We mould and assemble pool equipment for a large pool-products manufacturer, which sells it under its own name and reopens our price every year. It now wants a suction-side pool cleaner: a head on the end of the pool's suction hose that wanders over the floor by itself and picks up dirt.

1. 30,000 a year. Works cost at most €18 a head without tooling. Expect to be asked for 3% less each year.
2. It runs on the pool's filter pump alone: 70 l/min at 0.3 bar of suction.
3. It takes the push-fit cuff of standard 38 mm (1.5 inch) sectional hose. The hose must not wind up as the head wanders.
4. It travels at least 2 m a minute, and rides over drain covers and lips 20 mm high.
5. It swallows 6 mm grit that lies round it, and nuts or stones up to 14 mm that it comes down on.
6. It lives in chlorinated water down to 3 m, and lies in full sun between uses. It must not rust, or scratch a vinyl liner.
7. Dropped in, it sinks and stands upright, and weighs 50 to 200 g under water.
8. At most 2 kg dry. Carton, inside: 620 x 480 x 420 mm high.
9. Owners pull the hose off with 150 N, and lean on its end sideways with 100 N.
10. It runs 4 hours a day, 200 days a season. Whatever wears lasts a season, and the owner changes it without tools.
11. We are a plastics moulder with hand assembly. Our largest press has 700 mm between tie bars, and we have no plastic-welding machine.

---

**What 70 litres a minute can do**

The pump offers 1.17 l/s at 30 kPa, or 35 W. That is plenty of power, but dirt comes with it. Travel of 2 m a minute at about 8 jerks a second means 4 mm a jerk. A season is 800 hours, so 8 x 3,600 x 800 = 23 million strokes. The drive needs few rubbing places and a wide way through.

**Choosing the drive**

A turbine with gears and wheels would have power enough. But its blades would need 14 mm gaps for nuts, and gears, shafts and bearings work against €18. A pulsing rubber diaphragm is simple, but its rubber flexes at each of the 23 million strokes. I choose a flapper on a pin: one moving piece, no spring.

Open, the flapper leaves 54 mm x sin 18°, less 0.2 mm at its round nose, or about 16.5 mm at its sill. Across the 28 mm duct that is 460 mm², so the water runs at 2.5 m/s there. It then slows to 1.2 m/s in a passage of 980 mm². A dead pilot passage brings the higher pressure back behind the flapper and throws it shut. The difference is at best 2.5 kPa: on 60 x 27 mm that is 4 N, or 0.12 N·m about the pin. Pin friction takes 4 N x 0.3 x 2 mm = 0.002 N·m.

Shut, only a pilot gap of 5 x 28 = 140 mm² is left, and the water in valve, tube and hose is braked. It doesn't stop: at 0.3 bar the gap still passes about 0.6 x 7.7 m/s x 140 mm² = 0.65 l/s. At 0.3 bar the tube's 1,018 mm² bore gives about 31 N toward the hose, 22 N of it level. The pilot's jet then draws the flapper open again. Two equal passages would hardly brake the flow, and there would be little jerk.

The flapper is hard TPU on a 4 mm stainless pin, with 0.5 mm at each side and 1 mm round its nose for sand. If hammer peaks reach 0.9 bar, the pin carries half of 146 N. Spread over the duct's width, that bends it to about 41 MPa, which 316 bears at every stroke, as its fatigue limit is about 200 MPa.

**How steeply the tube leans**

Valve, tube and swivel lie on one line, which rises at 45°. The hose tip then stands 368 mm high, and the length over disc and tip is 552 mm. At 60° the tip would reach 437 mm, above the carton's 420. At 30° tip and disc alone would fill the 620 mm.

**Holding the floor**

A flexible disc, 430 mm across, seals the head to the floor. It is 3 mm TPU of 80 Shore A. Its 33 fingers rise to 25 mm, above the 20 mm lips. It turns freely on the foot, so the hose can lead the head in any direction. It is moulded in one piece, which leaves 135 mm a side between the tie bars for steel.

The TPU sole has eight channels 7 mm high, about 1,250 mm² in all, so the valve stays the narrowest place. Its deck shuts the mouth off from the shell, except for a relief slot that limits the grip.

**A shell that floods**

A sealed shell needs over a kilogram of ballast for each litre of air, and 0.4 litre would use up the 2 kg. So the shell floods through windows in the foot. Its air leaves through slotted rings, a strainer and a small vent in the handle. Foam floats in handle and post carry the upper part. A sawn 316 bar, 17.2 cm³ or about 137 g, lies low behind the mouth.

The shell is two ASA halves with 2.5 mm walls, parted on the vertical middle plane. Handle, keel, post and barrel all lie across that plane, so each half leaves its mould sideways. An upper and a lower half would need slides for the handle's arch and the sloping barrel. ASA keeps its colour in the sun without paint. Pegs locate the halves and solvent joins them, which needs neither screws nor a welding machine.

The weld can't be opened, so everything that wears has to come out through the ends. TPU bumpers cover keel, tail and fins, and keep hard plastic off the liner. One fin bumper fits both sides when turned over, which saves a mould.

**The hose end**

The PC spigot tapers from 39.4 to 37.8 mm for the cuff. It turns in an acetal bush against an acetal washer. A suction of 0.3 bar presses it in with about 31 N, so friction is about 31 x 0.2 x 20 mm = 0.12 N·m. Its nose runs in the bored end of the tube with 0.2 to 0.3 mm a side over 10 mm. That gap is the seal: it leaks a little, but has no lip to wear or drag.

A bayonet ring holds the swivel. Pulled with 150 N, its two lugs carry 150 / 129 mm² = 1.2 MPa in shear, and the welded flange behind the bush 0.4 MPa over the close-fitting half of its bore. A 100 N side load acts 44 mm beyond the bush and bends the spigot to about 2 MPa. With the pull, it tilts the ring about its rim, 29 mm out, with 6.9 + 150 x 0.029 = 11.3 N·m. That is at most 390 N on one lug, or 6 MPa in shear. The ring's thin sleeve also bends there.

**Where the price decides**

The valve's halves see no sun, so they are ABS instead of ASA. The drive tube is sawn from extruded PC, with only its ends turned, which saves a mould with a long core. Most other pieces are injection moulded, with draft and even walls. Pin and O-ring are bought standard sizes. There are no cables.

**Assembly and service**

Ballast, floats and handle crest go into the right shell half, and the left half is welded on. Strainer and tube flange are joined to the collar, then collar and lower barrel ring snap over their necks. Pin, flapper and O-ring go into the right valve half, the left half snaps on, and this cassette slides up into the shell. The foot turns 90° to hold it. Tube, washer and swivel go in from above, and the upper ring turns 75° until it clicks. Bumpers, labels, disc and sole follow.

For service the sole peels out, then disc, foot and cassette follow by hand. The sole's sleeve grips the valve's mouth, so the foot can't turn while the sole is in.

**Check against the brief**

The model doesn't yet have the larger relief slot of point 4, or the raised deck and valve mouth of point 5.

1. Volume: moulds suit 30,000 a year. Cost: not costed. The springless drive, screwless shell, shared fin bumper, ABS valve and sawn tube serve it. The many moulds are the price of the layout. Before release the pieces and the handwork must be costed against €18. The yearly 3% isn't shown either, and needs a list of savings.
2. Pump: the passages are sized for 70 l/min at 0.3 bar. That the flapper starts and keeps beating is to be tested.
3. Hose: the cuff size is met, as a 38.1 mm cuff starts on the 37.8 mm tip and grips before the 39.4 mm root. That the swivel turns before the hose twists is to be tested.
4. Travel: likely missed, and the main risk. My estimate is only 1.5 to 2 m a minute, to be tested. Each jerk must carry the head up to 2 / 1.5 = 1.33 times as far, so before release the sole's relief slot must grow to ease the disc's grip. Its size has to be found by trial, and it costs suction at the floor. Lips: the finger tips clear 20 mm, the climb is to be tested.
5. Dirt: a 14 mm nut fits the open valve, which passes about 16 mm. But the sole's deck is only 13 mm above the floor, so a 14 mm stone beside the throat can be pinned there. Before release the deck and the valve's mouth must rise by 2 mm to 15 mm, which takes height from the foot's windows and backing from the sole's barbs. That is to be tested. For grit the sole's channels pass 7 mm, but a 6 mm grain must first lift the disc's soft rim, which is to be tested. If it can't, some gaps between the fingers must reach in to 122 mm from the centre, where the disc stands 6 mm high. Shut, the pilot gap is 5 mm, so a larger grain waits for the next stroke and could lodge there. Should trials show that, the pilot's lip must move back to leave over 6 mm, which weakens the jerk.
6. Water and sun: the metal is 316, and ASA, PP and PC are UV-stabilised grades. The TPU in full sun, the acetal in sun and chlorine, foam at 3 m and marks on a liner are to be tested.
7. Trim: about 110 g under water by estimate, acting some 27 mm toward the hose, inside the sole's 60 mm radius. To be tested, since a lighter TPU shifts it.
8. Mass: about 1.6 kg of the 2 kg by estimate, met on paper. Carton: met, 552 x 430 x 368 mm in 620 x 480 x 420 mm.
9. Hose loads: met by the sums above for spigot and flange. PC yields at about 60 MPa against the spigot's 2, and a sound solvent weld bears several MPa against the flange's 0.4. The upper ring's sleeve beside its lugs and the shell's seam are to be tested.
10. Tool-free change: no screws or glue hold sole, disc, foot, valve, tube, swivel or bumpers. The hand force on the barbs of sole and bumpers is to be tested. A season's wear, mostly in the flapper's eye, is to be tested. A cracked shell can't be repaired.
11. Shop: met for the moulded pieces. The disc fits between the tie bars, and all welds are solvent welds. Ballast, drive tube, foam floats and labels need other trades.

design.py (build123d, millimetres) builds the pieces and their assembly, and ends with product, the parts list, where each made piece names the folder of its shop programs. Its other words: bodies: what moves as one, the first standing still; joins: how the copies of a body hold; joints: a tree, each at 0 in the pose drawn; holds_by: the pair that keeps a setting, or hand, or load; stops: copies that meet at the end of a range; order: each copy with the way it comes from, and how far; show: about six seconds of the product at work; yearly: how many are made in a year; spec: the ratings, loads, sizes and flows of such a product; turn: leaves its place by turning. Part 1 of 2:

FILE: design.py
"""Suction-side pool cleaner: a flapper shuts and opens the flow, and each stop of the water jerks the head toward its hose."""

import math
from bisect import bisect
from functools import cache
from itertools import accumulate

from build123d import *


wall = 2.5
draft, shut_off = 0.6, 4  # degrees: on walls, and where the mould's halves meet in an opening
play, loose = 0.15, 0.2  # a side: where pieces sit, and where they run or several fits meet
crown = 2  # each half's sections are centred this far past the seam, which gives them draft

# The tube's axis: s runs along it toward the hose, t across it toward the handle.
tube_angle, tube_z = 45, 31
along = Vector(-math.cos(math.radians(tube_angle)), 0, math.sin(math.radians(tube_angle)))
across = Vector(along.Z, 0, -along.X)
tube_plane = Plane((0, 0, tube_z), x_dir=across, z_dir=along)
tube_side = Plane((0, 0, tube_z), x_dir=across, z_dir=(0, -1, 0))  # the seam, in (t, s)


def on_tube(s, t):
    """(x, z) of a place on the seam."""
    spot = tube_plane.origin + along * s + across * t
    return spot.X, spot.Z


# Limbs of the shell. A row: x, z of the outer rail; x, z of the inner rail; half width; fullness; where the widest line lies between the rails.
body_rows = [
    (50, 10, -30, 10, 43, 2.3, 0.5),
    (51, 40, -50, 29, 43, 2.3, 0.5),
    (42, 63, -62, 44, 43, 2.3, 0.5),
    (*on_tube(22, 51.5), *on_tube(68, -34.5), 42.5, 2.3, 0.5),
    (*on_tube(90, 47.5), *on_tube(105, -34.5), 41, 2.3, 0.5),
    (*on_tube(150, 43), *on_tube(150, -34.5), 39, 2.2, 0.5),
    (*on_tube(190, 39), *on_tube(190, -35), 37, 2.1, 0.5),
    (*on_tube(221, 35.3), *on_tube(221, -35.3), 35.3, 2.1, 0.5),
    (*on_tube(250, 32), *on_tube(250, -35.3), 33.5, 2.1, 0.5),
]
handle_rows = [
    (-150, 207, -135, 182, 21, 2.6, 0.5),
    (-125, 209, -112, 184, 22, 2.6, 0.5),
    (-90, 208, -85, 183, 23.5, 2.8, 0.5),
    (-50, 206, -52, 179, 24, 2.8, 0.5),
    (-10, 201, -17, 171, 24, 2.8, 0.5),
    (30, 185, 15, 158, 24, 2.8, 0.5),
    (56, 162, 34, 141, 24, 2.8, 0.5),
    (68.5, 133, 43, 122, 24, 2.8, 0.5),
    (71.5, 105, 45, 103, 24, 2.8, 0.5),
    (69.5, 78, 40, 90, 24, 2.8, 0.5),
    (61.5, 57, 26, 83, 24, 2.7, 0.5),
    (56, 40, 10, 77, 23, 2.6, 0.5),
    (42, 20, -5, 62, 20, 2.6, 0.5),
]
keel_rows = [
    (-35, 33, -78, 112, 26, 2.2, 0.5),
    (-85, 32, -103, 88, 25, 2.2, 0.5),
    (-118, 35, -120, 75.5, 24, 2.2, 0.5),
    (-145, 43, -139, 76, 23, 2.2, 0.5),
    (-172, 52, -158, 81, 22, 2.3, 0.5),
    (-199, 63, -176, 88, 21, 2.3, 0.5),
    (-224, 78, -194, 98, 20.5, 2.3, 0.5),
    (-245, 98, -209, 110, 20, 2.3, 0.5),
    (-261, 119, -220, 123, 20, 2.3, 0.45),
    (-271, 137, -217, 135, 20, 2.3, 0.4),
    (-277, 150, -199, 146, 20, 2.3, 0.35),
]
skirt_rows = [
    (69, 20, -117, 20, 67, 2.15, 0.38),
    (72, 29, -119, 28, 70, 2.15, 0.38),
    (71.5, 34, -117, 34, 69.5, 2.15, 0.38),
    (68, 40, -111, 40, 65, 2.15, 0.38),
    (61, 44.5, -100, 44.5, 57, 2.15, 0.39),
    (50, 47.5, -84, 47.5, 45, 2.15, 0.4),
    (30, 50, -56, 50, 26, 2.15, 0.4),
]
post_rows = [
    (-281, 148, -210, 148, 20, 2.2, 0.3),
    (-283, 158, -226, 160, 20, 2.2, 0.35),
    (-285, 167, -242, 166, 19, 2.3, 0.42),
    (-287, 182, -252, 179, 18.5, 2.3, 0.5),
    (-288, 205, -256, 205, 18, 2.3, 0.5),
    (-288, 235, -256, 233, 18, 2.3, 0.5),
    (-288, 262, -256, 252, 18.5, 2.3, 0.5),
    (-287, 286, -255, 270, 18.5, 2.3, 0.5),
]
row_step = 10
handle_blend, keel_blend, skirt_blend, post_blend, fin_blend, fin_room_blend = 8, 12, 5, 5, 4, 3
floor_z, floor_rise = 29.5, 0.9  # underside of the skirt at the seam; its draft
web_points, web_half = [(-110, 30), (-147, 32.5), (-156, 39), (-165, 50), (-160, 62), (-110, 56)], 8
nub_at, nub_r, nub_proud = (-117, 209), 5, 3
vent_d = 3  # lets the air out of the shell
drain_x, drain_long, drain_half = -97, 20, 3  # a slot in the skirt's floor, where grit rinses out

# Side fins: two plates with a groove between them. Plans are (x, half width).
fin_z, fin_edge_half, fin_groove = 148, 7, 7.4
fin_rows = [(-292, 20, 140.4, 155.6), (-260, 30, 139, 156.6), (-220, 46, 136.5, 157.5), (-170, 58, 136, 158), (-85, 64, 136, 158)]  # x, half width, bottom and top at the seam
fin_edge = [(-287.5, -3), (-284, 10), (-271, 23), (-245, 36), (-210, 49), (-170, 58), (-135, 61.5), (-123, 62)]
fin_tail = (-93, 33)
fin_floor = [(-285, -4), (-281.5, 9), (-270, 19.5), (-245, 29.5), (-210, 42), (-170, 51), (-138, 55), (-124, 52), (-112, 41), (-104, 30)]
fin_bumper_edge = [(-294, 0), (-287, 15), (-272, 30), (-240, 50), (-200, 67), (-160, 77), (-130, 78), (-108, 70), (-97, 56), (-95, 41)]
fin_bumper_waist, fin_bumper_tip, fin_bumper_round = 50, (80, 2.7), 2.5  # it fills the groove out to this half width, and thins to this half thickness at its tip
fin_tabs_x = (-268, -238, -192, -146)

# Bumpers and crest. Places along a rail are lengths from its first row.
bumper_thick, bumper_round = 8, 3.5
tab_wide, tab_thick, barb, barb_long = 12, 3.6, 0.9, 4
barb_wide = 3  # only the middle of a tab is barbed, so that a thumb presses it home
lug_long, lug_head = 18, 7
crest_span, crest_half, crest_high, crest_round = (69, 262), 6, (4.5, 8), 3.5
ramp_long, ramp_r = 15, 10
crest_lugs = (73, 129, 185, 241)
keel_bumper_span, keel_bumper_notch = (133, 274.7), [(-274.5, 139.6), (-288, 140), (-288, 143.7)]
keel_bumper_edge = [(-292.5, 143.7), (-283, 125), (-269, 104), (-250, 83), (-230, 66), (-210, 53), (-190, 41), (-170, 30), (-150, 20)]
keel_bumper_toe = [(-146, 22), (-145, 27), (-147, 32.2)]
keel_flare, keel_flare_span = (6.5, 5), (134, 271)  # half width and height of the blend along its back
keel_tabs, keel_tab_lean = (145, 180, 215, 250), 20  # their ends lean, so that all go in at once
tail_span, tail_tip, tail_heel, heel_long, tail_throat = (13, 120), (-329, 296), (-294, 152.3), 6, (-292, 271)
tail_recess, tail_recess_deep = [(-317, 276), (-302.5, 211), (-296, 211), (-295, 254)], 1.5
post_rib, post_rib_half = [(-274, 164), (-286, 164), (-290.5, 174), (-292.5, 186), (-292.5, 219), (-290, 224), (-274, 224)], 6
tail_tabs = [(-292.5, 200), (-288, 238)]  # where they pass the wall
fluke_t, fluke_thick = -42, 8
fluke_plan = [(423, 0), (419, 11), (402, 24), (378, 34), (359, 38), (349, 33), (349, 24)]  # s, half width
fluke_notch = (-270, 19.5, 21.5)  # x of its centre, half length, half width

# Posts that locate the shell's halves
posts = [(-101, 195), (55, 84), (-107, 60), (-161, 66), (-245, 124), (-272, 203)]
post_d, post_bore, peg_d, peg_long, socket_wall, rib_wall = 7.5, 3.6, 6, 5, 1.6, 1.2
# Trim: flooded, the cleaner weighs about 110 g. The post's float carries the overhanging hose end and the ballast lies low behind the mouth, so that this weight stands on the sole.
handle_float_rows, post_float_rows, float_clear = slice(7, 26), slice(3, 9), 0.25
ballast_d, ballast_long, ballast_at, glue_bed = 25.4, 34, (40, 61), 0.1  # 1 inch bar, bedded in glue in a socket of each half
bulkheads = [(-226, 122, 166), (-256, 132, 167)]  # x, bottom, top: they carry the post through the fin into the keel; the air between them leaves over the second, under the float

label_s, label_t, label_y, label_tilt = 86, 6, 39.7, 1.5
label_long, label_wide, label_round, label_thick = 80, 23, 3, 0.5

# Barrel and slotted rings. An outline: s and radius of its crown, radius of its arc.
barrel_outline, collar_outline = (351, 33, 155), (219, 35.3, 74)
ring_wall, ring_bead, bead_long, neck_long, neck_wall = 2.3, 0.5, 2.2, 6, 2.6
bead_ramp = 0.8  # the bead's back slopes 32 degrees, so that the ring spreads and strips off its core
neck_clear, catch_clear, barb_land = 0.08, 0.05, 0.6  # across and along a ring's snap
neck_barb_pitch, neck_barb_wide, neck_relief = 120, 14, 0.7  # degrees, degrees, depth: a ring bows in between its neck's three barbs, and so goes on by hand
slots, slot_wide, joint_chamfer = 28, 2.3, 0.4
barrel_seam = (0.6, 0.25)  # wide, deep: the line along each side of the barrel
dimple_d, dimple_deep, dimple_z = 2.4, 0.2, 4  # on each side of the collar
tube_r, tube_wall, tube_span = 20, 2, (210, 375.2)
tube_lead, tube_bore, tube_bore_long, tube_break = (0.55, 1.5), 18.2, 12, 0.3  # both ends: the lead-in for the seal, the bore for the spigot's nose
guide_r = tube_r + loose
air_notch_half = 5  # air and water pass the shell's end walls here
# A ring: outline, s of its joint and of its end, where its slots start, radius of their floor, its bore.
collar = (collar_outline, 221, 251, 7, 28.8, 25.1)
lower_ring = (barrel_outline, 324, 299, 3.5, 24.9, 20.6)
upper_ring = (barrel_outline, 386, 407, 3.5, 23.3, 21.1)
# The strainer screens the shell's highest room: the air leaves by it as the head floods. The suction is set by the regulator at the skimmer.
strainer_r, strainer_high, strainer_wall, strainer_sleeve = 27, 7, 2, 3
strainer_holes, strainer_hole_d, strainer_rows = 40, 1.1, (2.2, 3.7, 5.2)
flange_r, flange_thick, flange_sleeve, flange_clear = 28, 2, 1, 0.4  # the tube slides through it

# The upper ring is a bayonet cap: a turn by hand frees swivel and tube
cap_sleeve_r, cap_sleeve_long, cap_turn = 24.2, 9.5, 75
cap_lug_r, cap_lug_y, cap_lug_z = 26.5, (-5.2, 13.2), (-6.5, -3)
finger_y, finger_thick, finger_slit = (-11.9, -6.9), 1.3, 1.7
detent_r, detent_d, detent_catch, detent_angle, detent_rib = 25.3, 3.2, 0.45, -20.5, 1.5  # a rib in the barrel stops each lug, and a finger's nose clicks in behind it
cap_vent_r = (24.7, 26.3)

# Swivel. The spigot takes the push-fit cuff of 38 mm (1.5 inch) sectional pool hose: the cuff starts on the tip, and is stretched 1.3 mm at the taper's root.
thrust_s, thrust_wall, washer_thick = 376, 1.6, 2  # the washer lies on a wall across the barrel
swivel_r, spigot_flange_r, spigot_flange, flange_draft = 22.1, 21.8, 7.5, 1
spigot_s, spigot_long, spigot_bore, spigot_waist = thrust_s + washer_thick + 0.1, 80, (16, 15.6, 16.9), 10
nose_r, nose_long = tube_bore - loose, 13  # runs in the tube's end; that gap is the swivel's seal
journal_r, bead_at, bead_r, band_r, cuff_at, cuff_r = 18.5, 40.5, 20.5, 19.95, 47, (19.7, 18.9)
bush_s, bush_long, bush_flange = spigot_s + spigot_flange + 0.3, 25, 2.5  # behind its rim

# Valve cassette and flapper
# Open, the water passes the sill through 460 mm2 and slows in a main passage of 980 mm2. The dead pilot passage brings that higher pressure back behind the flapper, and swings it onto the sill.
# Shut, only the pilot gap of 140 mm2 is left, so the water in chamber, tube and hose is stopped; that jerk is the drive. The pilot's jet slows in 320 mm2, and its suction opens the flapper again.
duct_t, duct_side, duct_round = (-25, 29), 14, 5
throat_x, throat_z = (-30, 26), 13
taper_s, septum_end, meeting_t = 100, 180, (-23.5, 25)  # the walls draw in to where the passages meet
outlet_s, outlet_cone, socket_end = 207, 10, 228
rib_thick_in, fairing_long = 2.2, 50  # hood, septum, sill and lip; the fairing behind the hood
lip_high, lip_clear = 1.5, 0.15
seal_s, seal_cord, seal_groove = 220, 2, (1.6, 2.8)
pilot_r, shoulder_r, shoulder_half = 23.8, 28, 16  # the outlet stands in the collar's end wall, and bears against it
plate_r, plate_half, plate_flat = 46.9, 24, 46  # the foot carries the cassette by this plate; the gate's stub stands on the flat
pin_t, pin_s, pin_d, pin_long, pin_boss = -4, 80, 4, 40, (9, 23)
pin_holes = (4.05, 3.94)  # left, right: it is pressed into the right half, so that only the flapper's eye wears
flapper_long, flapper_nose, flapper_angle, flapper_rest, flapper_swing, flapper_wall = 60, 5, 8, -6, 18, 3
flapper_clear, grit_clear, pilot_gap = 0.5, 1, 5  # at its sides; round its nose and head, where sand washes through; beside the lip
side_ribs_s, side_rib_thick, side_rib_y, side_rib_r = (36, 50, 64), 1.6, 23, 30  # they keep the suction from drawing the walls onto the flapper
sill_land, rest_pad, rest_pad_high = 6, (46, 56), 3
latch_s, latch_wide, latch_leg, latch_long, latch_bar = (55, 160), 14, 3, 10, 3  # four loops hold the halves; a fingernail lifts them
latch_off, latch_thick, latch_catch = 0.7, 1.5, 0.8

# Foot, sole and disc
foot_r, foot_neck_r, foot_flange_r = 54, 49.5, 53
foot_z, sole_rim_z = 8.5, 10  # the foot's rim stands in a groove of the sole
foot_lugs_half, foot_turn, foot_bore_r = (25, 30), 90, 43  # a bayonet, whose left and right lug differ; with the foot off, the cassette slides out
rear_window, rear_window_z = (56, 8), 21
side_window_x, side_window_z = (-49, -10), (16, 26.5)
catch_window, catch_z, catch_high = (18, 2.8), 13.4, 1.8  # four of them
ledge_r, ledge_x, ledge_z, ledge_round, rib_x, rib_thick = 62, (-9, 36), 15, 4, 3, 3.5
sole_wall, sole_pad_r, sole_rim_r, sole_top = 3, 60, 68, 15.5
channels, channel_wide, channel_high, rear_channel_wide = 8, 20, 7, 30
sleeve_top = 19  # the sole's deck shuts the mouth off from the foot's windows; its sleeve on the throat also locks the bayonet
relief_x, relief = 37, (28, 8)  # a fifth of the flow comes through this slot: it clears the disc's top and limits the grip
disc_thick, disc_hub_z, disc_bead = 3, 10.3, (59.5, 63, 1.2)
disc_underside = [(68, disc_hub_z), (95, 8.8), (122, 6), (150, 2.4), (175, 0)]
finger_underside = [(185, 0), (201, 10.5), (215, 25.5)]
fingers, finger_wide, valley_r, valley_round, disc_turn = 33, (8.5, 6.5), 162, 5, 14
hole_sectors = 11
disc_holes = [(77, 0, 5), (113, 0, 5), (122, 0.5, 5), (143, -1 / 6, 5), (143, 1 / 6, 5)]  # radius, share of a sector, diameter
counterbore_d, counterbore_deep = 9, 1

LOW = (Align.CENTER, Align.CENTER, Align.MIN)
FAR = 900


def slope(degrees):
    return math.tan(math.radians(degrees))


# ---------------------------------------------------------------- lofted limbs
def stations(rows):
    """Rows at even steps, on smooth curves through the given ones."""
    steps = [(math.dist(a[:2], b[:2]) + math.dist(a[2:4], b[2:4])) / 2 for a, b in zip(rows, rows[1:])]
    rates = [[(v - u) / h for u, v in zip(a, b)] for a, b, h in zip(rows, rows[1:], steps)]
    slopes = [rates[0], *([(p * k + q * h) / (h + k) for p, q in zip(a, b)] for a, b, h, k in zip(rates, rates[1:], steps, steps[1:])), rates[-1]]
    run = [0, *accumulate(steps)]
    count, out = max(round(run[-1] / row_step), 14), []
    for i in range(count):
        s = run[-1] * i / (count - 1)
        k = min(bisect(run, s), len(steps)) - 1
        h, t = steps[k], (s - run[k]) / steps[k]
        out.append([(1 + 2 * t) * (1 - t) ** 2 * a + t * (1 - t) ** 2 * h * p + t * t * (3 - 2 * t) * b + t * t * (t - 1) * h * q for a, b, p, q in zip(rows[k], rows[k + 1], slopes[k], slopes[k + 1])])
    return out


def section(xa, za, xb, zb, half, full, widest):
    """24 points round one row, from the outer rail over the left side."""
    outer, inner = Vector(xa, crown, za), Vector(xb, crown, zb)
    centre, points = outer + (inner - outer) * widest, []
    for k in range(24):
        u, v = math.cos(math.tau * k / 24), math.sin(math.tau * k / 24)
        r = (abs(u) ** full + abs(v) ** full) ** (-1 / full)
        points.append(centre + ((outer if u > 0 else inner) - centre) * abs(u) * r - Vector(0, (half + crown) * v * r, 0))
    return points


def limb(rows, inset=0.0):
    """The solid through evenly spaced rows; with inset, the room inside a wall of that thickness."""
    loops, wires = [section(*row) for row in rows], []
    for i, loop in enumerate(loops):
        centre, points = (loop[0] + loop[12]) / 2, []
        before, after = loops[max(i - 1, 0)], loops[min(i + 1, len(loops) - 1)]
        for k, point in enumerate(loop):
            normal = (after[k] - before[k]).cross(loop[(k + 1) % 24] - loop[k - 1]).normalized()
            points.append(point - normal * math.copysign(inset, normal.dot(point - centre)))
        if i in (0, len(loops) - 1):
            square = (loop[0] - centre).cross(loop[6] - centre).normalized()
            level = sum(p.dot(square) for p in points) / 24
            points = [p - square * (p.dot(square) - level) for p in points]
        ways = {k: ((points[k + 1] - points[k - 1]) * 8 - (points[k + 2] - points[k - 2])) / 12 for k in (-9, -3, 15)}
        wires.append(Wire([Edge.make_spline([points[k] for k in range(a, b + 1)], [ways[a] * (b - a), ways[b] * (b - a)], parameters=[k / (b - a) for k in range(b - a + 1)], scale=False) for a, b in ((-3, 15), (-9, -3))]))
    return Solid.make_loft(wires)


def rail(rows):
    """A limb's outer line on the seam, in (x, z)."""
    return Edge.make_spline([Vector(*row[:2]) for row in stations(rows)])


def beside(curve, offset, start, end):
    """Points to the left of a stretch of a curve; the offset is one size, or a first and a last."""
    count, (first, last) = max(round(abs(end - start) / 8), 3), offset if isinstance(offset, tuple) else (offset, offset)
    shares = [(start + (end - start) * k / count) / curve.length for k in range(count + 1)]
    return [curve @ u + (curve % u).rotate(Axis.Z, 90) * (first + (last - first) * k / count) for k, u in enumerate(shares)]


def band(curve, inner, outer, start, end):
    """The strip between two offsets of a curve."""
    with BuildSketch() as strip:
        with BuildLine():
            a, b = Spline(beside(curve, inner, start, end)), Spline(beside(curve, outer, start, end))
            Line(a @ 0, b @ 0)
            Line(a @ 1, b @ 1)
        make_face()
    return strip.sketch


def polygon(points):
    with BuildSketch() as shape:
        with BuildLine():
            Polyline(points, close=True)
        make_face()
    return shape.sketch


def turned(points):
    """The solid of revolution about z of an outline in (r, z)."""
    with BuildPart() as part:
        with BuildSketch(Plane.YZ):
            add(polygon(points))
        revolve(axis=Axis.Z)
    return part.part


def left_of(y):
    """All that lies on the left of y."""
    return Solid.make_box(FAR, FAR, FAR, Plane((-FAR / 2, y - FAR, -FAR / 2)))


def radius(outline, s):
    crown_s, crown_r, arc = outline
    return crown_r - arc + math.sqrt(arc ** 2 - (s - crown_s) ** 2)


def ring_plane(ring):
    """A ring's place: z runs from its joint to its end."""
    return Plane(tube_plane.origin + along * ring[1], x_dir=across, z_dir=along * math.copysign(1, ring[2] - ring[1]))


def ring_radius(ring, z):
    return radius(ring[0], ring[1] + math.copysign(z, ring[2] - ring[1]))


def seat_radius(ring):
    """A ring's bore just behind its snap bead."""
    return ring_radius(ring, bead_long + bead_ramp + barb_land) - ring_wall


def neck_bore(ring):
    return seat_radius(ring) - ring_bead - neck_wall


def slab(x, y, z):
    """A box between three pairs of limits."""
    return Solid.make_box(x[1] - x[0], y[1] - y[0], z[1] - z[0], Plane((x[0], y[0], z[0])))


def drum(r, z0, z1):
    return Solid.make_cylinder(r, z1 - z0, Plane.XY.offset(z0))


# ---------------------------------------------------------------- shell
label_plane = Plane(tube_side.from_local_coords((label_t, label_s, label_y)), x_dir=along + Vector(0, slope(label_tilt), 0), z_dir=along * slope(label_tilt) - Vector(0, 1, 0))
ballast_plane = Plane.XZ.shift_origin((ballast_at[0], 0, ballast_at[1]))


def beyond_joint(ring, inset, reach):
    """What lies past a ring's joint, or past the inside of the end wall there, which has draft."""
    joint = ring_plane(ring).offset(-inset)
    return Solid.make_cylinder(reach, 60, Plane(joint.origin, x_dir=across, z_dir=joint.z_dir - Vector(0, slope(draft) * bool(inset), 0)))


def trunk(inset):
    """Body, handle, keel and skirt, blended into one another."""
    with BuildPart() as part:
        add(limb(stations(body_rows), inset))
        add(limb(stations(handle_rows), inset))
        fillet(part.edges(Select.NEW), handle_blend + inset)
        add(limb(stations(keel_rows), inset))
        fillet(part.edges(Select.NEW), keel_blend + inset)
        split(bisect_by=Plane.XY.offset(floor_z - 4))
        add(limb(stations(skirt_rows), inset))
        fillet(part.edges(Select.NEW), skirt_blend + inset / 3)
        split(bisect_by=Plane.XZ)
        split(bisect_by=Plane((0, 0, floor_z + inset), z_dir=(0, slope(floor_rise), 1)))
        add(beyond_joint(collar, inset, 45), mode=Mode.SUBTRACT)
    return part.part


def mast(inset):
    """The post and the barrel that it carries."""
    ends = (lower_ring[2], upper_ring[2])
    with BuildPart() as part:
        with BuildSketch(Plane(tube_plane.origin, x_dir=(0, 1, 0), z_dir=Vector(0, 1, 0).cross(along))):
            with BuildLine():
                arc = Spline([(radius(barrel_outline, s) - inset, s) for s in range(ends[0], ends[1] + 1, 12)])
                Polyline(arc @ 1, (0, ends[1]), (0, ends[0]), arc @ 0)
            make_face()
        revolve(axis=Axis(tube_plane.origin, along))
        add(limb(stations(post_rows), inset))
        fillet(part.edges(Select.NEW), post_blend + inset)
        split(bisect_by=Plane.XZ)
        add(beyond_joint(lower_ring, inset, 34), mode=Mode.SUBTRACT)
        add(beyond_joint(upper_ring, inset, 34), mode=Mode.SUBTRACT)
    return part.part


def plan(points):
    return [Vector(x, -half) for x, half in points]


def fin_core(offset):
    """The plan inside the floor of the fin's groove, grown by an offset."""
    curve = Edge.make_spline(plan(fin_floor))
    with BuildSketch() as core:
        with BuildLine():
            edge = Spline(beside(curve, -offset, 0, curve.length))
            Polyline(edge @ 1, ((edge @ 1).X + 2, (edge @ 0).Y), edge @ 0)
        make_face()
    return core.sketch


def fin(inset):
    """The side fin with its groove; with inset, the room in it."""
    with BuildPart() as part:
        for x, half, bottom, top in fin_rows:
            drops = [(fin_z + way * fin_edge_half - z) / half for way, z in ((-1, bottom), (1, top))]
            with BuildSketch(Plane.YZ.offset(x)):
                add(polygon([(-y, z + drop * y) for y, z, drop in ((-2, bottom + inset, drops[0]), (half + 8, bottom + inset, drops[0]), (half + 8, top - inset, drops[1]), (-2, top - inset, drops[1]))]))
        loft()
        with BuildSketch(Plane.XY.offset(fin_z)):
            if inset:
                add(fin_core(-inset))
            else:
                with BuildLine():
                    edge = Spline(plan(fin_edge))
                    Polyline(edge @ 1, *plan([fin_tail, (fin_tail[0] + 2, fin_edge[0][1])]), edge @ 0)
                make_face()
        extrude(amount=20, both=True, mode=Mode.INTERSECT)
        if not inset:
            with BuildPart(mode=Mode.SUBTRACT):
                with BuildSketch(Plane.YZ):
                    add(polygon([(-y, fin_z + way * (fin_groove / 2 + y * slope(draft))) for y, way in ((-5, -1), (90, -1), (90, 1), (-5, 1))]))
                extrude(amount=-FAR)
                with BuildSketch(Plane.XY.offset(fin_z)):
                    add(fin_core(0))
                extrude(amount=20, both=True, mode=Mode.SUBTRACT)
        split(bisect_by=Plane.XZ)
    return part.part


def floor_half(x, inset=0.0):
    """Half width of the fin groove's floor at x; with inset, of the inside of its wall."""
    curve = Edge.make_spline(plan(fin_floor))
    line = [curve @ (k / 200) + (curve % (k / 200)).rotate(Axis.Z, 90) * inset for k in range(160)]
    a, b = next((a, b) for a, b in zip(line, line[1:]) if a.X <= x < b.X)
    return -(a.Y + (b.Y - a.Y) * (x - a.X) / (b.X - a.X))


def catch_line(x):
    """The two ends of a fin tab's catch, on the slanting inside of the groove's floor."""
    return [Vector(end, -floor_half(end, wall)) for end in (x - tab_wide / 2, x + tab_wide / 2)]


@cache
def fin_windows():
    """The windows for the fin bumper's tabs: they lead in, and are narrowest where the barbs catch."""
    windows = []
    for x in fin_tabs_x:
        a, b = catch_line(x)
        run, frames = (b - a) / tab_wide, []
        for out in (-0.6, wall + 2):
            half_x, half_z = (size + out * slope(shut_off) for size in (tab_wide / 2 + 2 * loose, tab_thick / 2 + 0.1))
            frames.append(Wire.make_polygon([(a + b) / 2 + run * u * half_x + Vector(0, -out, fin_z + v * half_z) for u, v in ((-1, -1), (1, -1), (1, 1), (-1, 1))]))
        windows.append(Solid.make_loft(frames, ruled=True))
    return windows


def neck(ring):
    """The neck that a ring snaps over: one barb on the seam and one on each side, their ends along the mould's pull."""
    seat, catch = seat_radius(ring) - neck_clear, bead_long + catch_clear
    root, tip = seat - ring_bead, ring_radius(ring, neck_long) - ring_wall - 0.6
    half = neck_barb_wide / 2
    with BuildPart() as part:
        add(turned([(0, -1), (root, -1), (root, catch), (seat, catch + bead_ramp), (seat, bead_long + bead_ramp + barb_land), (tip, neck_long), (0, neck_long)]))
        on_seam, first, last = (Vector(seat, 0).rotate(Axis.Z, angle) for angle in (half, neck_barb_pitch - half, neck_barb_pitch + half))
        add(slab((0, FAR), (-on_seam.Y, on_seam.Y), (-FAR, FAR)) + slab((last.X, first.X), (-FAR, FAR), (-FAR, FAR)), mode=Mode.INTERSECT)
        add(drum(root - neck_relief, -1, neck_long))
    return ring_plane(ring) * part.part


def barrel_line():
    """The fine seam along the barrel's side."""
    (wide, deep), ends = barrel_seam, (lower_ring[1] - 1, upper_ring[1] + 1)
    with BuildPart() as part:
        with BuildSketch(tube_plane.location * Plane.YZ.location):
            with BuildLine():
                arc = ThreePointArc([(deep - radius(barrel_outline, s), s) for s in (ends[0], sum(ends) / 2, ends[1])])
                Polyline(arc @ 1, (-barrel_outline[1] - 2, ends[1]), (-barrel_outline[1] - 2, ends[0]), arc @ 0)
            make_face()
        extrude(amount=wide / 2, both=True)
    return part.part


def leaning(place, deep):
    """A plane that leans by the shut-off's angle, and meets a place at that depth left of the seam."""
    return Plane(place.origin - Vector(0, deep, 0), z_dir=place.z_dir - Vector(0, slope(shut_off), 0))


def lug_neck(curve, start, clear):
    return band(curve, -wall - 1 - clear, 1, start - clear, start + lug_long + clear)


def keel_tab_place(at):
    """A place on the keel's outer line, in (x, z); its x points into the keel."""
    keel = rail(keel_rows)
    onward = keel % (at / keel.length)
    return Location(keel @ (at / keel.length), math.degrees(math.atan2(onward.Y, onward.X)) - 90)


def ribs(inset):
    """The hollow ribs on the seam that carry the keel's and the tail's bumper."""
    with BuildPart() as part:
        for points, half in ((web_points, web_half), (post_rib, post_rib_half)):
            with BuildSketch(Plane.XZ.offset(-1)):
                add(polygon(points))
                if inset:
                    offset(amount=-inset, kind=Kind.INTERSECTION)
            extrude(amount=half - inset + 1, taper=6)
    return part.solids()


def crest_ramps(inset):
    """A round ramp at each end of the crest."""
    ramps, handle = [], rail(handle_rows)
    for start, high, way in zip(crest_span, crest_high, (-1, 1)):
        ends = beside(handle, (high - ramp_r - 1.5, -ramp_r - 0.2), start, start + way * ramp_long)
        first, last, onward = (Plane.XZ.from_local_coords(p) for p in (ends[0], ends[-1], handle % (start / handle.length) * way))
        cone = Solid.make_cone(ramp_r - inset, ramp_r - inset - 0.5, (last - first).length + 8 - inset, Plane(first, x_dir=(0, 1, 0), z_dir=last - first).offset(-8))
        ramps.append(cone.split(Plane(first, z_dir=onward).offset(play + inset)))
    return ramps


def frame(inset):
    """Trunk and mast, and the fin blended into both."""
    with BuildPart() as part:
        add([trunk(inset), mast(inset)])
        add(fin(inset))
        roots = part.edges(Select.NEW).filter_by(lambda edge: edge.length > 50).sort_by_distance(ring_plane(collar).origin)
        fillet(roots[1:], fin_room_blend if inset else fin_blend)  # the first runs close under the collar, and stays sharp
    return part.part


@cache
def shell_outside():
    """The left half of the shell as a solid."""
    with BuildPart() as part:
        add(frame(0))
        add(barrel_line(), mode=Mode.SUBTRACT)
        add([neck(ring) for ring in (collar, lower_ring)])
        add(ribs(0))
        add(crest_ramps(0))
        with Locations(Plane((nub_at[0], 0, nub_at[1] + nub_proud - nub_r), x_dir=(0, 1, 0), z_dir=(0, 0, 1))):
            add(Solid.make_sphere(nub_r, angle1=20))
        with BuildSketch(label_plane):
            RectangleRounded(label_long + 1, label_wide + 1, label_round + 0.5)
        extrude(amount=5, taper=-30, mode=Mode.SUBTRACT)
        add(left_of(0), mode=Mode.INTERSECT)
    return part.part


def bayonet_hole(hole_r, notch_r, halves, z0, z1):
    """A hole with a lead-in at z = 0, and two notches on the seam; halves are their half widths toward -x and +x."""
    with BuildPart() as part:
        add(drum(notch_r, z0, z1))
        add(slab((-FAR, 0), (-halves[0], halves[0]), (z0, z1)) + slab((0, FAR), (-halves[1], halves[1]), (z0, z1)), mode=Mode.INTERSECT)
        add(turned([(0, z0), (hole_r, z0), (hole_r, -0.5), (hole_r + 0.5, 0), (hole_r + 0.5, z1), (0, z1)]))
    return part.part


@cache
def shell_openings():
    """Bores, notches and slots through the left half's wall."""
    cuts = []
    for ring, hole in ((collar, pilot_r + loose), (lower_ring, guide_r)):
        bore = neck_bore(ring)
        with BuildPart() as plug:
            add(turned([(0, -wall - 3), (hole + 1.2, -wall - 3), (hole + 1.2, -wall - 0.4), (hole, -wall + 0.8), (hole, -0.5), (hole + 0.5, 0), (bore, 0), (bore, 2 * neck_long), (0, 2 * neck_long)]))
            add(drum(bore, -wall - 3, 1) & slab((-FAR, FAR), (-air_notch_half, air_notch_half), (-FAR, FAR)))
        cuts.append((ring_plane(ring) * plug.part).solid().split(leaning(ring_plane(ring).offset(neck_long + 0.2), bore), Keep.BOTTOM))
    cap = bayonet_hole(cap_sleeve_r + play, cap_lug_r + loose, [cap_lug_y[1] + 0.5] * 2, -wall - 3, neck_long)
    cuts.append((ring_plane(upper_ring) * cap).solid().split(leaning(ring_plane(upper_ring).offset(0.2), cap_lug_r), Keep.BOTTOM))
    underside = Plane((0, 0, floor_z), x_dir=(1, 0, 0), z_dir=(0, 0, -1))
    socket = bayonet_hole(foot_neck_r + play, foot_flange_r + 2 * loose, [half + 2 * loose for half in foot_lugs_half], -wall - 2, 8)
    cuts.append((underside * socket).solid().split(leaning(underside, foot_flange_r), Keep.BOTTOM))
    with BuildPart() as notches:
        with BuildSketch(Plane.XZ.offset(-1)):
            add([lug_neck(rail(handle_rows), start, play) for start in crest_lugs])
            with Locations([keel_tab_place(at) for at in keel_tabs]):
                Rectangle(2 * (wall + 1), lug_long + 4 * loose)
            with Locations([(x + 1, z) for x, z in tail_tabs]):
                Rectangle(2 * wall + 2, tab_wide + 2 * play)
            with Locations(nub_at):
                Rectangle(vent_d, 4 * wall)
        extrude(amount=1 + tab_thick / 2 + 0.1)
        with BuildSketch(Plane.XZ.offset(-1)):
            with Locations((drain_x, floor_z + wall / 2)):
                Rectangle(drain_long, wall + 2)
        extrude(amount=1 + drain_half, taper=shut_off)
    return [*cuts, *notches.solids()]


def boss(at, outer_d, bore_d, start=0):
    """A cored boss that stands on the left half's wall and ends at a distance from the seam."""
    deep, grow = 50, 50 * slope(draft)
    return Plane.XZ.offset(start) * Pos(*at) * turned([(bore_d / 2 + 0.4, 0), (outer_d / 2, 0), (outer_d / 2 + grow, deep), (bore_d / 2 - grow, deep), (bore_d / 2, 0.4)])


@cache
def shell_room():
    """The hollow of the left half."""
    with BuildPart() as part:
        add(frame(wall))
        add(ribs(wall))
        with BuildSketch(label_plane.offset(-wall)):
            RectangleRounded(label_long + 2, label_wide + 2, label_round + 1)
        extrude(amount=3, taper=-45, mode=Mode.SUBTRACT)
        add(crest_ramps(wall)[1])
        add(shell_openings())
    return part.part


@cache
def shell_half():
    with BuildPart() as part:
        add(shell_outside())
        add(shell_room(), mode=Mode.SUBTRACT)
        add(fin_windows(), mode=Mode.SUBTRACT)
    return part.part


def ballast_socket():
    """A round wall that holds the ballast's end, and a rib for it to stop on."""
    bore = ballast_d + 2 * glue_bed + ballast_long * slope(draft)
    with BuildPart() as part:
        add(boss(ballast_at, bore + 2 * rib_wall, bore))
        with BuildSketch(ballast_plane.offset(ballast_long / 2 + glue_bed)):
            Rectangle(rib_wall, bore + rib_wall / 2)
        extrude(amount=ballast_d, taper=-draft)
    return part.part


def barrel_walls():
    """The wall across the barrel that guides the tube and carries the thrust washer, and the rib for the cap's detent."""
    reach = radius(barrel_outline, thrust_s) - wall / 2
    with BuildPart() as part:
        with BuildSketch(tube_side):
            with Locations((-cap_sleeve_r - 2 * wall, thrust_s - 0.4)):
                Rectangle(2 * (cap_sleeve_r + wall), thrust_wall, align=(Align.MIN, Align.MAX))
        extrude(amount=reach + 1, taper=-draft)
        add(tube_plane * drum(reach, 0, FAR), mode=Mode.INTERSECT)
        add(tube_plane * drum(swivel_r, thrust_s - 1, thrust_s))
        with BuildSketch(tube_plane.offset(thrust_s - 1)):
            with Locations((0, -detent_r - wall)):
                SlotOverall(2 * wall, detent_rib, rotation=90)
        extrude(amount=upper_ring[1] - thrust_s - 0.5)
        add(tube_plane.offset(thrust_s) * turned([(0, -4), (guide_r, -4), (guide_r, -0.5), (guide_r + 0.5, 0), (0, 0)]), mode=Mode.SUBTRACT)
        add(left_of(0), mode=Mode.INTERSECT)
    return part.part


@cache
def shell_posts(pegged):
    """Posts and ribs, which end inside the wall: with pegs and the foot's stop on the left half, with sockets on the right."""
    with BuildPart() as part:
        for x, bottom, top in bulkheads:
            with BuildSketch(Plane.XZ):
                with Locations((x, (bottom + top) / 2)):
                    Rectangle(rib_wall, top - bottom)
            extrude(amount=floor_half(x), taper=-draft)
        add([boss(at, post_d, post_bore) if pegged else boss(at, peg_d + 2 * socket_wall, peg_d + 2 * play) for at in posts])
        add([ballast_socket(), barrel_walls()])
        if pegged:
            stop_x = foot_lugs_half[0] + loose
            with BuildSketch(Plane.XZ.offset(math.sqrt((foot_neck_r + 1) ** 2 - stop_x ** 2))):
                with Locations((stop_x, floor_z + wall - 0.5)):
                    Rectangle(socket_wall, 4.5, align=(Align.MIN, Align.MIN))
            extrude(amount=25, taper=-draft)
        add(Pos(0, wall / 2, 0) * shell_outside(), mode=Mode.INTERSECT)
        if pegged:
            peg = turned([(post_bore / 2, 0.5), (peg_d / 2, 0.5), (peg_d / 2 - 0.05, 0.5 - peg_long), (peg_d / 2 - 0.4, -peg_long), (post_bore / 2 + 0.06, -peg_long)])
            add([Plane.XZ * Pos(*at) * peg for at in posts])
    return part.solids()


@cache
def make_left_shell():
    with BuildPart() as part:
        add(shell_half())
        add(shell_posts(True))
    return part.part


@cache
def make_right_shell():
    with BuildPart() as part:
        add(shell_half())
        add(shell_posts(False))
        mirror(about=Plane.XZ, mode=Mode.REPLACE)
    return part.part


# ---------------------------------------------------------------- bumpers
def lugs(curve, starts):
    """T-shaped lugs that the shell's seam closes on."""
    with BuildPart() as part:
        with BuildSketch(Plane.XZ):
            add([lug_neck(curve, start, 0) for start in starts])
        extrude(amount=tab_thick / 2, both=True)
        with BuildSketch(Plane.XZ):
            add([band(curve, -2 * wall - 0.2, -wall - 0.5, start - 0.5, start + lug_long + 0.5) for start in starts])
        extrude(amount=lug_head / 2, both=True)
    return part.solids()


def barbed_tab(reach, wide):
    """A tab along x that snaps through a wall: section and width of its blade, and of its barbs, which catch at reach."""
    half = [(-6, tab_thick / 2), (reach, tab_thick / 2), (reach, tab_thick / 2 + barb), (reach + 0.8, tab_thick / 2 + barb), (reach + barb_long, tab_thick / 2 - 0.6)]
    barbs = polygon([*half, *[(x, -y) for x, y in half[::-1]]])
    with BuildSketch() as blade:
        add(barbs)
        Rectangle(FAR, tab_thick, mode=Mode.INTERSECT)
    return [(blade.sketch, wide), (barbs, barb_wide)]


def running_edges(part, curve, half):
    """The two edges of a bumper that follow a curve in (x, z)."""
    middle = curve @ 0.5
    return [part.edges().sort_by_distance((middle.X, y, middle.Y))[0] for y in (-half, half)]


@cache
def make_handle_crest():
    handle = rail(handle_rows)
    with BuildPart() as part:
        with BuildSketch(Plane.XZ.offset(-crest_half)):
            add(band(handle, 0.05, crest_high, *crest_span))
        extrude(amount=2 * crest_half)
        fillet(part.edges().filter_by(lambda edge: edge.length < 2 * crest_half - 1), crest_half - 1)
        fillet(part.faces().sort_by_distance((FAR, 0, FAR))[0].edges(), crest_round)
        add(lugs(handle, crest_lugs))
    return part.part


def keel_tab():
    """A barbed tab along x, tapered at both ends."""
    reach = wall + 0.6
    with BuildPart() as part:
        for shape, wide in barbed_tab(reach, lug_long):
            with BuildSketch(Plane.XZ):
                add(shape)
            extrude(amount=wide / 2, both=True)
        half = [(-2, lug_long / 2 - 0.1), (0, lug_long / 2 - 0.1), (3 * reach, lug_long / 2 - 3 * reach * slope(keel_tab_lean))]
        with BuildSketch():
            add(polygon([*half, *[(x, -y) for x, y in half[::-1]]]))
        extrude(amount=tab_thick, both=True, mode=Mode.INTERSECT)
    return part.part


@cache
def make_keel_bumper():
    keel = rail(keel_rows)
    with BuildPart() as part:
        with BuildSketch(Plane.XZ):
            with BuildLine():
                back = Spline(beside(keel, 0.1, *keel_bumper_span))
                edge = Spline(keel_bumper_edge)
                toe = Spline(edge @ 1, *keel_bumper_toe)
                Polyline(toe @ 1, Vector(web_points[2]) - (0.2, 0.2), back @ 0)
                Polyline(back @ 1, *keel_bumper_notch, edge @ 0)
            make_face()
        extrude(amount=bumper_thick / 2, both=True)
        fillet(running_edges(part, edge, bumper_thick / 2), bumper_round - 1)
        path = Edge.make_spline([Plane.XZ.from_local_coords(p) for p in beside(keel, 0.1, *keel_flare_span)])
        with BuildSketch(Plane(path @ 0, x_dir=(0, 1, 0), z_dir=path % 0)) as blend:
            (half, high), root = keel_flare, bumper_thick / 2 - 0.3
            with BuildLine():
                flanks = [ThreePointArc((way * half, 0.9), (way * (root + 0.9), 0.5 * high), (way * root, high)) for way in (-1, 1)]
                Polyline(flanks[0] @ 0, (-half, 0.15), (half, 0.15), flanks[1] @ 0)
                Line(flanks[0] @ 1, flanks[1] @ 1)
            make_face()
        sweep(blend.sketch, path)
        add([Plane.XZ * keel_tab_place(at) * keel_tab() for at in keel_tabs])
    return part.part


def fluke_room():
    """Where the post stands between the lobes of the tail's fluke."""
    x, long, half = fluke_notch
    with BuildPart() as part:
        with BuildSketch(Plane.XY.offset(tail_tabs[-1][1] + tab_wide / 2 + 1)):
            with Locations((x, 0)):
                Ellipse(long, half)
                Rectangle(60, 2 * half, align=(Align.MIN, Align.CENTER))
        extrude(amount=60)
    return part.part


@cache
def make_tail_bumper():
    post = rail(post_rows)
    with BuildPart() as part:
        with BuildSketch(Plane.XZ):
            with BuildLine():
                back = Spline(beside(post, 0.1, *tail_span))
                edge = Line(tail_heel, tail_tip)
                Polyline(tail_tip, on_tube(fluke_plan[1][0], fluke_t + 1), on_tube(fluke_plan[3][0], fluke_t + 1), tail_throat, back @ 1)
                Polyline(back @ 0, (tail_heel[0] + heel_long, (back @ 0).Y - fin_blend), (tail_heel[0] + heel_long, tail_heel[1]), tail_heel)
            make_face()
            add(polygon(post_rib), mode=Mode.SUBTRACT)
        extrude(amount=bumper_thick / 2, both=True)
        fillet(running_edges(part, edge, bumper_thick / 2), bumper_round - 1)
        for side in (Plane.XZ, Plane.XZ.offset(-bumper_thick + tail_recess_deep)):
            with BuildSketch(side.offset(bumper_thick / 2 - tail_recess_deep)) as recess:
                add(polygon(tail_recess))
                fillet(recess.vertices(), 2)
            extrude(amount=tail_recess_deep, mode=Mode.SUBTRACT)
        with BuildPart() as fluke:
            with BuildSketch(Plane(tube_plane.origin + across * fluke_t, x_dir=along, z_dir=across)):
                with BuildLine():
                    rim = Spline([*[(s, -half) for s, half in fluke_plan[:0:-1]], *fluke_plan])
                    Spline(rim @ 1, (fluke_plan[-1][0] + 8, 0), rim @ 0, tangents=(rim % 1, rim % 0))
                make_face()
            extrude(amount=fluke_thick / 2, both=True)
            fillet(fluke.faces().filter_by(GeomType.PLANE).edges(), bumper_round)
            add(fluke_room(), mode=Mode.SUBTRACT)
        for x, z in tail_tabs:
            with BuildPart():
                for shape, wide in barbed_tab(wall - 1.2, tab_wide):
                    with BuildSketch(Plane.XY.offset(z)):
                        with Locations((x + 2, 0)):
                            add(shape)
                    extrude(amount=wide / 2, both=True)
    return part.part


@cache
def make_fin_bumper():
    """The left one; turned over, it is the right one."""
    root = fin_groove / 2 - 0.05
    waist, (tip_y, tip_half) = root + fin_bumper_waist * slope(draft), fin_bumper_tip
    with BuildPart() as part:
        with BuildSketch():
            with BuildLine():
                edge = Spline(plan(fin_bumper_edge))
                Polyline(edge @ 1, (fin_floor[-3][0], (edge @ 1).Y), (fin_floor[-3][0], 0), edge @ 0)
            make_face()
            add(fin_core(play), mode=Mode.SUBTRACT)
        extrude(amount=bumper_thick, both=True)
        with BuildSketch(Plane.YZ):
            with BuildLine():
                for way in (-1, 1):
                    flat = Line((1, way * root), (-fin_bumper_waist, way * waist))
                    TangentArc(flat @ 1, (-tip_y, way * tip_half), tangent=flat % 1)
                Line((1, -root), (1, root))
                Line((-tip_y, -tip_half), (-tip_y, tip_half))
            make_face()
        extrude(amount=-FAR, mode=Mode.INTERSECT)
        rim = part.faces().sort_by_distance(edge @ 0.5)[0]
        fillet([e for e in rim.edges() if e.length > bumper_thick + 1], fin_bumper_round)
        for x in fin_tabs_x:
            a, b = catch_line(x)
            reach = wall - 0.5
            for shape, wide in barbed_tab(reach, tab_wide):
                run = (b - a) * wide / tab_wide
                with BuildSketch(Plane((a + b - run) / 2 + Vector(0, play - reach), x_dir=(0, 1, 0), z_dir=(1, 0, 0))):
                    add(shape)
                    Rectangle(2 * (reach + barb_long), bumper_thick, mode=Mode.INTERSECT)
                extrude(amount=run.length, dir=run.normalized())
    return part.part


# ---------------------------------------------------------------- floats and ballast
def both_sides(solid):
    with BuildPart() as part:
        add(solid)
        add(left_of(0), mode=Mode.INTERSECT)
        mirror(about=Plane.XZ)
    return part.part


def under_lugs(rows, room):
    """Rows whose outer rail is drawn in, clear of the bumpers' lugs."""
    return [(*tuple(Vector(xa, za) + (Vector(xb, zb) - Vector(xa, za)).normalized() * room)[:2], xb, zb, *rest) for xa, za, xb, zb, *rest in rows]


@cache
def make_handle_float():
    return both_sides(limb(under_lugs(stations(handle_rows)[handle_float_rows], wall), wall + float_clear))


@cache
def make_post_float():  # it is glued into the right half, round the socket there
    with BuildPart() as part:
        add(limb(under_lugs(stations(post_rows)[post_float_rows], wall), wall + float_clear))
        add(left_of(0), mode=Mode.INTERSECT)
        with BuildSketch(Plane.XZ):
            with Locations(posts[-1]):
                Circle(peg_d / 2 + socket_wall + glue_bed)
        extrude(amount=25, taper=-draft, mode=Mode.SUBTRACT)
        mirror(about=Plane.XZ)
    return part.part


@cache
def make_ballast():
    with BuildPart() as part:
        with BuildSketch():
            Circle(ballast_d / 2)
        extrude(amount=ballast_long)
    return part.part


# ---------------------------------------------------------------- rings, tube and swivel
def ring_shoulder(ring):
    """How far from a ring's joint its slots stop going through the wall."""
    return next(z / 2 for z in range(2 * abs(ring[2] - ring[1])) if ring_radius(ring, z / 2) - ring_wall < ring[4] + 0.6)


def ring_room(ring):
    """The hollow of a slotted ring, with its snap bead and its shoulder."""
    long, floor, bore = abs(ring[2] - ring[1]), ring[4], ring[5]
    seat, shoulder = seat_radius(ring), ring_shoulder(ring)
    step = max(floor - 1.3, bore)
    land = bead_long + bead_ramp + barb_land
    cone = [(ring_radius(ring, z) - ring_wall, z) for z in (land, (land + shoulder) / 2, shoulder)]
    end = [(step, shoulder), (step - 0.2, long - ring_wall), (bore + 0.05, long - ring_wall)] if step > bore + 1.5 else [(bore + 0.15, shoulder)]
    bead = [(seat - ring_bead + 0.6, 0), (seat - ring_bead, 0.8), (seat - ring_bead, bead_long), (seat, bead_long + bead_ramp)]
    return turned([(0, 0), *bead, *cone, *end, (bore, long), (0, long)])


def slotted_ring(ring):
    """A ring's outside, still solid."""
    long, start, floor = abs(ring[2] - ring[1]), ring[3], ring[4]
    with BuildPart() as part:
        with BuildSketch(Plane.YZ) as outline:
            with BuildLine():
                arc = ThreePointArc([(ring_radius(ring, z), z) for z in (0, long / 2, long)])
                Polyline(arc @ 1, (0, long), (0, 0), arc @ 0)
            make_face()
            corners = outline.vertices().filter_by(lambda v: v.X > 1).sort_by(Axis.Y)
            fillet(corners[-1], 1.2)
            chamfer(outline.vertices().filter_by(lambda v: v.X > 1).sort_by(Axis.Y)[0], joint_chamfer)
        revolve(axis=Axis.Z)
        with BuildPart(mode=Mode.PRIVATE) as slot:
            with BuildSketch(Plane((floor, 0, start), x_dir=(0, 1, 0), z_dir=(1, 0, slope(draft)))):
                with BuildLine():
                    half, open_half = slot_wide / 2, slot_wide / 2 + long * slope(draft)
                    ThreePointArc((-half, half), (0, 0), (half, half))
                    Polyline((half, half), (open_half, long), (-open_half, long), (-half, half))
                make_face()
            extrude(amount=10)
        with PolarLocations(0, slots, 180 / slots):
            add(slot.part, mode=Mode.SUBTRACT)
    return part.part


@cache
def make_collar():
    with BuildPart() as part:
        add(slotted_ring(collar))
        add(ring_room(collar), mode=Mode.SUBTRACT)
        dish_r = (dimple_d ** 2 / 4 + dimple_deep ** 2) / (2 * dimple_deep)
        with Locations(Pos(Z=dimple_z)):
            with PolarLocations(ring_radius(collar, dimple_z) + dish_r - dimple_deep, 2, 90):
                Sphere(dish_r, rotation=(0, 0, 45), mode=Mode.SUBTRACT)
    return part.part


@cache
def make_lower_barrel_ring():
    with BuildPart() as part:
        add(slotted_ring(lower_ring))
        add(ring_room(lower_ring), mode=Mode.SUBTRACT)
    return part.part

def cap_room():
    """The upper ring's hollow; its shoulder keeps the swivel's bush, whose gate stub has room below it."""
    long, bore, wide = upper_ring[2] - upper_ring[1], upper_ring[5], swivel_r + 2 * loose
    shoulder = bush_s + bush_flange + 0.1 - upper_ring[1]
    mouth = [(0, -cap_sleeve_long), (wide + 0.45, -cap_sleeve_long), (wide + 0.13, 0.5 - cap_sleeve_long), (wide, shoulder)]
    with BuildPart() as part:
        add(turned([*mouth, (bore + 0.2, shoulder), (bore, long), (0, long)]))
        for turn in (0, 180):  # the fingers are thinner than the sleeve
            add(Rot(Z=turn) * (drum(cap_sleeve_r - finger_thick, -cap_sleeve_long, 0) & slab((0, FAR), (finger_y[0] - finger_slit, finger_y[1] + finger_slit), (-FAR, FAR))))
    return part.part


@cache
def make_upper_barrel_ring():
    """Drawn as it goes in, with its lugs on x."""
    low = -cap_sleeve_long
    with BuildPart() as part:
        add(slotted_ring(upper_ring))
        with BuildSketch():  # the barrel's air leaves through the slots
            with PolarLocations(sum(cap_vent_r) / 2, slots, 180 / slots):
                Rectangle(cap_vent_r[1] - cap_vent_r[0], slot_wide - 0.6)
        extrude(amount=upper_ring[3] + slot_wide, taper=-draft, mode=Mode.SUBTRACT)
        add(turned([(0, low), (cap_sleeve_r - 0.4, low), (cap_sleeve_r, low + 0.6), (cap_sleeve_r, 0), (0, 0)]))
        lug = drum(cap_lug_r, *cap_lug_z) & slab((0, FAR), cap_lug_y, (-FAR, FAR))
        nose = Rot(Z=detent_angle) * Pos(detent_r + detent_catch - detent_d / 2, 0) * drum(detent_d / 2, low, cap_lug_z[0])
        slits = [slab((0, FAR), (y, y + finger_slit), (low, 0)) for y in (finger_y[0] - finger_slit, finger_y[1])]
        with PolarLocations(0, 2):
            add([lug, nose])
            add(slits, mode=Mode.SUBTRACT)
        add(cap_room(), mode=Mode.SUBTRACT)
    return part.part


def strainer_room():
    inner, bore = strainer_r - strainer_wall, collar[5] - strainer_wall
    return turned([(0, -strainer_sleeve), (bore, -strainer_sleeve), (bore + 0.05, 0), (inner - 0.06, 1.3), (inner, strainer_high), (0, strainer_high)])


@cache
def make_strainer_ring():
    sleeve, quarter = collar[5] - 0.05, strainer_holes // 4
    with BuildPart() as part:
        add(turned([(0, -strainer_sleeve), (sleeve - 0.5, -strainer_sleeve), (sleeve, 0.5 - strainer_sleeve), (sleeve, 0), (strainer_r, 0), (strainer_r, strainer_high), (0, strainer_high)]))
        add(strainer_room(), mode=Mode.SUBTRACT)
        with BuildPart(mode=Mode.PRIVATE) as pins:  # the holes of each quarter run side by side
            with BuildSketch(Plane.YZ.offset(strainer_r / 2)):
                steps = [(k + (1 + row % 2) / 2, z) for row, z in enumerate(strainer_rows) for k in range(quarter - row % 2)]
                with Locations([((strainer_r - 1) * math.sin(math.radians(90 * step / quarter - 45)), z) for step, z in steps]):
                    Circle(strainer_hole_d / 2)
            extrude(amount=strainer_r)
        with PolarLocations(0, 4):
            add(pins.part, mode=Mode.SUBTRACT)
    return part.part


@cache
def make_tube_flange():
    bore, sleeve = tube_r + flange_clear, strainer_r - strainer_wall - 0.06
    with BuildPart() as part:
        with BuildSketch(Plane.YZ) as outline:
            add(polygon([(bore, 0), (sleeve - 1.6, 0), (sleeve - 1.5, -flange_sleeve), (sleeve - 0.3, -flange_sleeve), (sleeve, 0.3 - flange_sleeve), (sleeve, 0), (flange_r, 0), (flange_r, flange_thick), (bore + 0.6, flange_thick), (bore, flange_thick - 0.6)]))
            fillet(outline.vertices().group_by(Axis.X)[-1].sort_by(Axis.Y)[-1], 1)
        revolve(axis=Axis.Z)
    return part.part


@cache
def make_drive_tube():
    """Both ends are alike, so that it goes in either way round."""
    long, raw = tube_span[1] - tube_span[0], tube_r - tube_wall
    end = [(raw, tube_bore_long + 1), (tube_bore, tube_bore_long), (tube_bore, tube_break), (tube_bore + tube_break, 0), (tube_r - tube_lead[0], 0), (tube_r, tube_lead[1])]
    with BuildPart() as part:
        with BuildSketch(Plane.YZ):
            add(polygon([*end, *[(r, long - z) for r, z in end[::-1]]]))
        revolve(axis=Axis.Z)
    return part.part


@cache
def make_thrust_washer():
    with BuildPart() as part:
        with BuildSketch():
            Circle(spigot_flange_r)
            Circle(nose_r + 2 * loose, mode=Mode.SUBTRACT)
        extrude(amount=washer_thick)
    return part.part


def journal_at(z):
    """Radius of the spigot's journal, which has draft."""
    return journal_r + (z - spigot_flange) * slope(draft)


@cache
def make_swivel_spigot():
    tip, (nose_bore, waist_bore, cuff_bore) = nose_r - (nose_long - 1) * slope(draft), spigot_bore
    with BuildPart() as part:
        with BuildSketch(Plane.YZ):
            with BuildLine():
                under = TangentArc((bead_r, bead_at), (journal_at(bead_at - 2.5), bead_at - 2.5), tangent=(0, -1))
                over = TangentArc((bead_r, bead_at), (band_r, bead_at + 1.5), tangent=(0, 1))
                cuff = [(band_r - 0.05, cuff_at), (cuff_r[0], cuff_at), (cuff_r[1], spigot_long - 1), (cuff_r[1] - 0.5, spigot_long)]
                bore = [(cuff_bore, spigot_long), (waist_bore, spigot_waist), (nose_bore, -nose_long)]
                nose = [(tip - 0.5, -nose_long), (tip, 1 - nose_long), (nose_r + spigot_flange * slope(flange_draft), spigot_flange), (journal_r, spigot_flange)]
                Polyline(over @ 1, *cuff, *bore, *nose, under @ 1)
            make_face()
        revolve(axis=Axis.Z)
    return part.part


@cache
def make_spigot_flange():  # welded on behind the bush, either way round
    middle = spigot_flange / 2
    lean = middle * slope(flange_draft)
    bore = nose_r + lean + 0.02
    lower = [(bore + lean, 0.3), (bore + lean + 0.3, 0), (spigot_flange_r - lean, 0)]
    with BuildPart() as part:
        add(turned([(bore, middle), *lower, (spigot_flange_r, middle), *[(r, spigot_flange - z) for r, z in lower[::-1]]]))
    return part.part


@cache
def make_swivel_bush():
    nose, bore = upper_ring[5] - play, [journal_at(bush_s - spigot_s + z) + loose for z in (0, bush_long)]
    outer = [(swivel_r, 0), (swivel_r, bush_flange), (nose + (bush_long - bush_flange) * slope(draft), bush_flange), (nose, bush_long - 0.8), (nose - 0.7, bush_long)]
    with BuildPart() as part:
        add(turned([(bore[0], 0), *outer, (bore[1] + 0.3, bush_long), (bore[1], bush_long - 0.3)]))
    return part.part


@cache
def make_tube_seal():  # O-ring 40 x 2
    with BuildPart() as part:
        Torus(tube_r + seal_cord / 2, seal_cord / 2)
    return part.part


# ---------------------------------------------------------------- valve
pin_plane = Plane(tube_side.from_local_coords((pin_t, pin_s, 0)), x_dir=across, z_dir=tube_side.z_dir)
mouth_plane = leaning(Plane((0, 0, throat_z), z_dir=(0, 0, -1)), 0)
flapper_r = math.hypot(flapper_long, flapper_nose)
flapper_shut = flapper_rest + flapper_swing


def duct_outline(grow):
    """The water's way on the seam, from the mouth to the outlet, grown by a wall."""
    corner = lambda x, t: (x, tube_z + (t - x * across.X) / across.Z)
    outlet = tube_r - tube_wall - 0.5
    lower, upper = ([corner(x, t), on_tube(taper_s, t), on_tube(septum_end, meeting), on_tube(outlet_s, math.copysign(outlet, t))] for x, t, meeting in zip(throat_x, duct_t, meeting_t))
    with BuildSketch() as outline:
        add(polygon([*((x, throat_z - 6) for x in throat_x), *upper, *lower[::-1]]))
        if grow:
            offset(amount=grow, kind=Kind.INTERSECTION)
    return outline.sketch


def duct(grow):
    with BuildPart() as part:
        with BuildSketch(Plane.XZ):
            add(duct_outline(grow))
        extrude(amount=duct_side + grow, taper=draft)
        side = part.faces().sort_by(Axis.Y)[0]
        fillet([e for e in side.edges() if e.center().Z > throat_z and (e.center() - tube_plane.origin).dot(along) < outlet_s - 2], duct_round - wall + grow)
    return part.part


def latch_places():
    """On the outside of the upper and the lower wall, at the seam: x points out of the wall, z to the right."""
    places = []
    for t, meeting in zip(duct_t, meeting_t):
        for s in latch_s:
            lean = (meeting - t) / (septum_end - taper_s) * (s > taper_s)
            out = (across - along * lean).normalized() * math.copysign(1, t)
            places.append(Plane(tube_plane.origin + along * s + across * (t + lean * (s - taper_s)) + out * wall, x_dir=out, z_dir=(0, 1, 0)))
    return places


def latch_window():
    with BuildPart() as part:
        with BuildSketch():
            Rectangle(latch_off + latch_thick + 1, latch_wide - 2 * latch_leg + 0.8, align=(Align.MIN, Align.CENTER))
        extrude(amount=latch_long + loose, taper=shut_off)
    return part.part


def latch_loop():
    """The springy loop that reaches over the right half."""
    top = latch_long + loose + latch_bar
    with BuildPart() as part:
        with BuildSketch():
            with Locations((latch_off, 0)):
                Rectangle(latch_thick, latch_wide, align=(Align.MIN, Align.CENTER))
        extrude(amount=top, taper=draft)
        with BuildSketch(Plane.XZ):
            add(polygon([(0, top - latch_bar - 1), (latch_off + latch_catch + 0.1, top), (0, top)]))
        extrude(amount=latch_wide, both=True, mode=Mode.SUBTRACT)
        add(latch_window(), mode=Mode.SUBTRACT)
    return part.part


def latch_pads(right):
    """On the left half the roots of the loops' legs, on the right the catches."""
    leg = latch_leg - 0.4
    with BuildPart() as part:
        with BuildSketch():
            with Locations([(-0.5, 0)] if right else [(-0.5, way * (latch_wide - leg) / 2) for way in (-1, 1)]):
                Rectangle(0.5 + latch_off + (latch_catch if right else latch_thick), latch_wide - 2 * latch_leg - 1.2 if right else leg, align=(Align.MIN, Align.CENTER))
        extrude(amount=-latch_long, taper=draft)
    return [place * pad for place in latch_places() for pad in part.solids()]


@cache
def chamber_outside(right):
    """A half as a solid; the right one is drawn on the left too, and then mirrored."""
    outer, (boss_d, boss_y) = guide_r + wall, pin_boss
    shoulder_s = collar[1] - wall - shoulder_r * slope(draft) - loose
    with BuildPart() as part:
        add(duct(wall))
        split(bisect_by=mouth_plane, keep=Keep.BOTTOM)
        cone = [(0, outlet_s - outlet_cone - wall), (duct_side + 1, outlet_s - outlet_cone - 1), (outer, outlet_s + 1)]
        add(tube_plane * turned([*cone, (outer, seal_s - 5), (pilot_r, seal_s - 3.5), (pilot_r, seal_s + 3), (outer, seal_s + 5), (outer - 0.4, socket_end), (0, socket_end)]))
        with BuildPart():
            with BuildSketch(tube_side):
                with Locations((0, shoulder_s)):
                    Rectangle(2 * shoulder_half, wall, align=(Align.CENTER, Align.MAX))
            extrude(amount=shoulder_r + 1, taper=draft)
            add(tube_plane * drum(shoulder_r, 0, FAR), mode=Mode.INTERSECT)
        with BuildPart():
            with BuildSketch(Plane.XZ):
                with Locations((plate_flat, foot_top)):
                    Rectangle(2 * foot_r, wall, align=(Align.MAX, Align.MIN))
            extrude(amount=plate_half, taper=draft)
            add(drum(plate_r, 0, FAR), mode=Mode.INTERSECT)
        with BuildPart():
            middle = sum(duct_t) / 2
            with BuildSketch(tube_side.offset(duct_side + 1)):
                with Locations([(middle, s) for s in side_ribs_s]):
                    Rectangle(2 * side_rib_r, side_rib_thick)
            extrude(amount=side_rib_y - duct_side - 1, taper=draft)
            add(tube_plane * Pos(middle, 0) * drum(side_rib_r, 0, FAR), mode=Mode.INTERSECT)
        add(pin_plane * turned([(0, duct_side + 1), (boss_d / 2 + 0.05, duct_side + 1), (boss_d / 2 - 0.05, boss_y - 0.6), (boss_d / 2 - 0.6, boss_y), (0, boss_y)]))
        add(latch_pads(right))
        add(left_of(0), mode=Mode.INTERSECT)
    return part.part
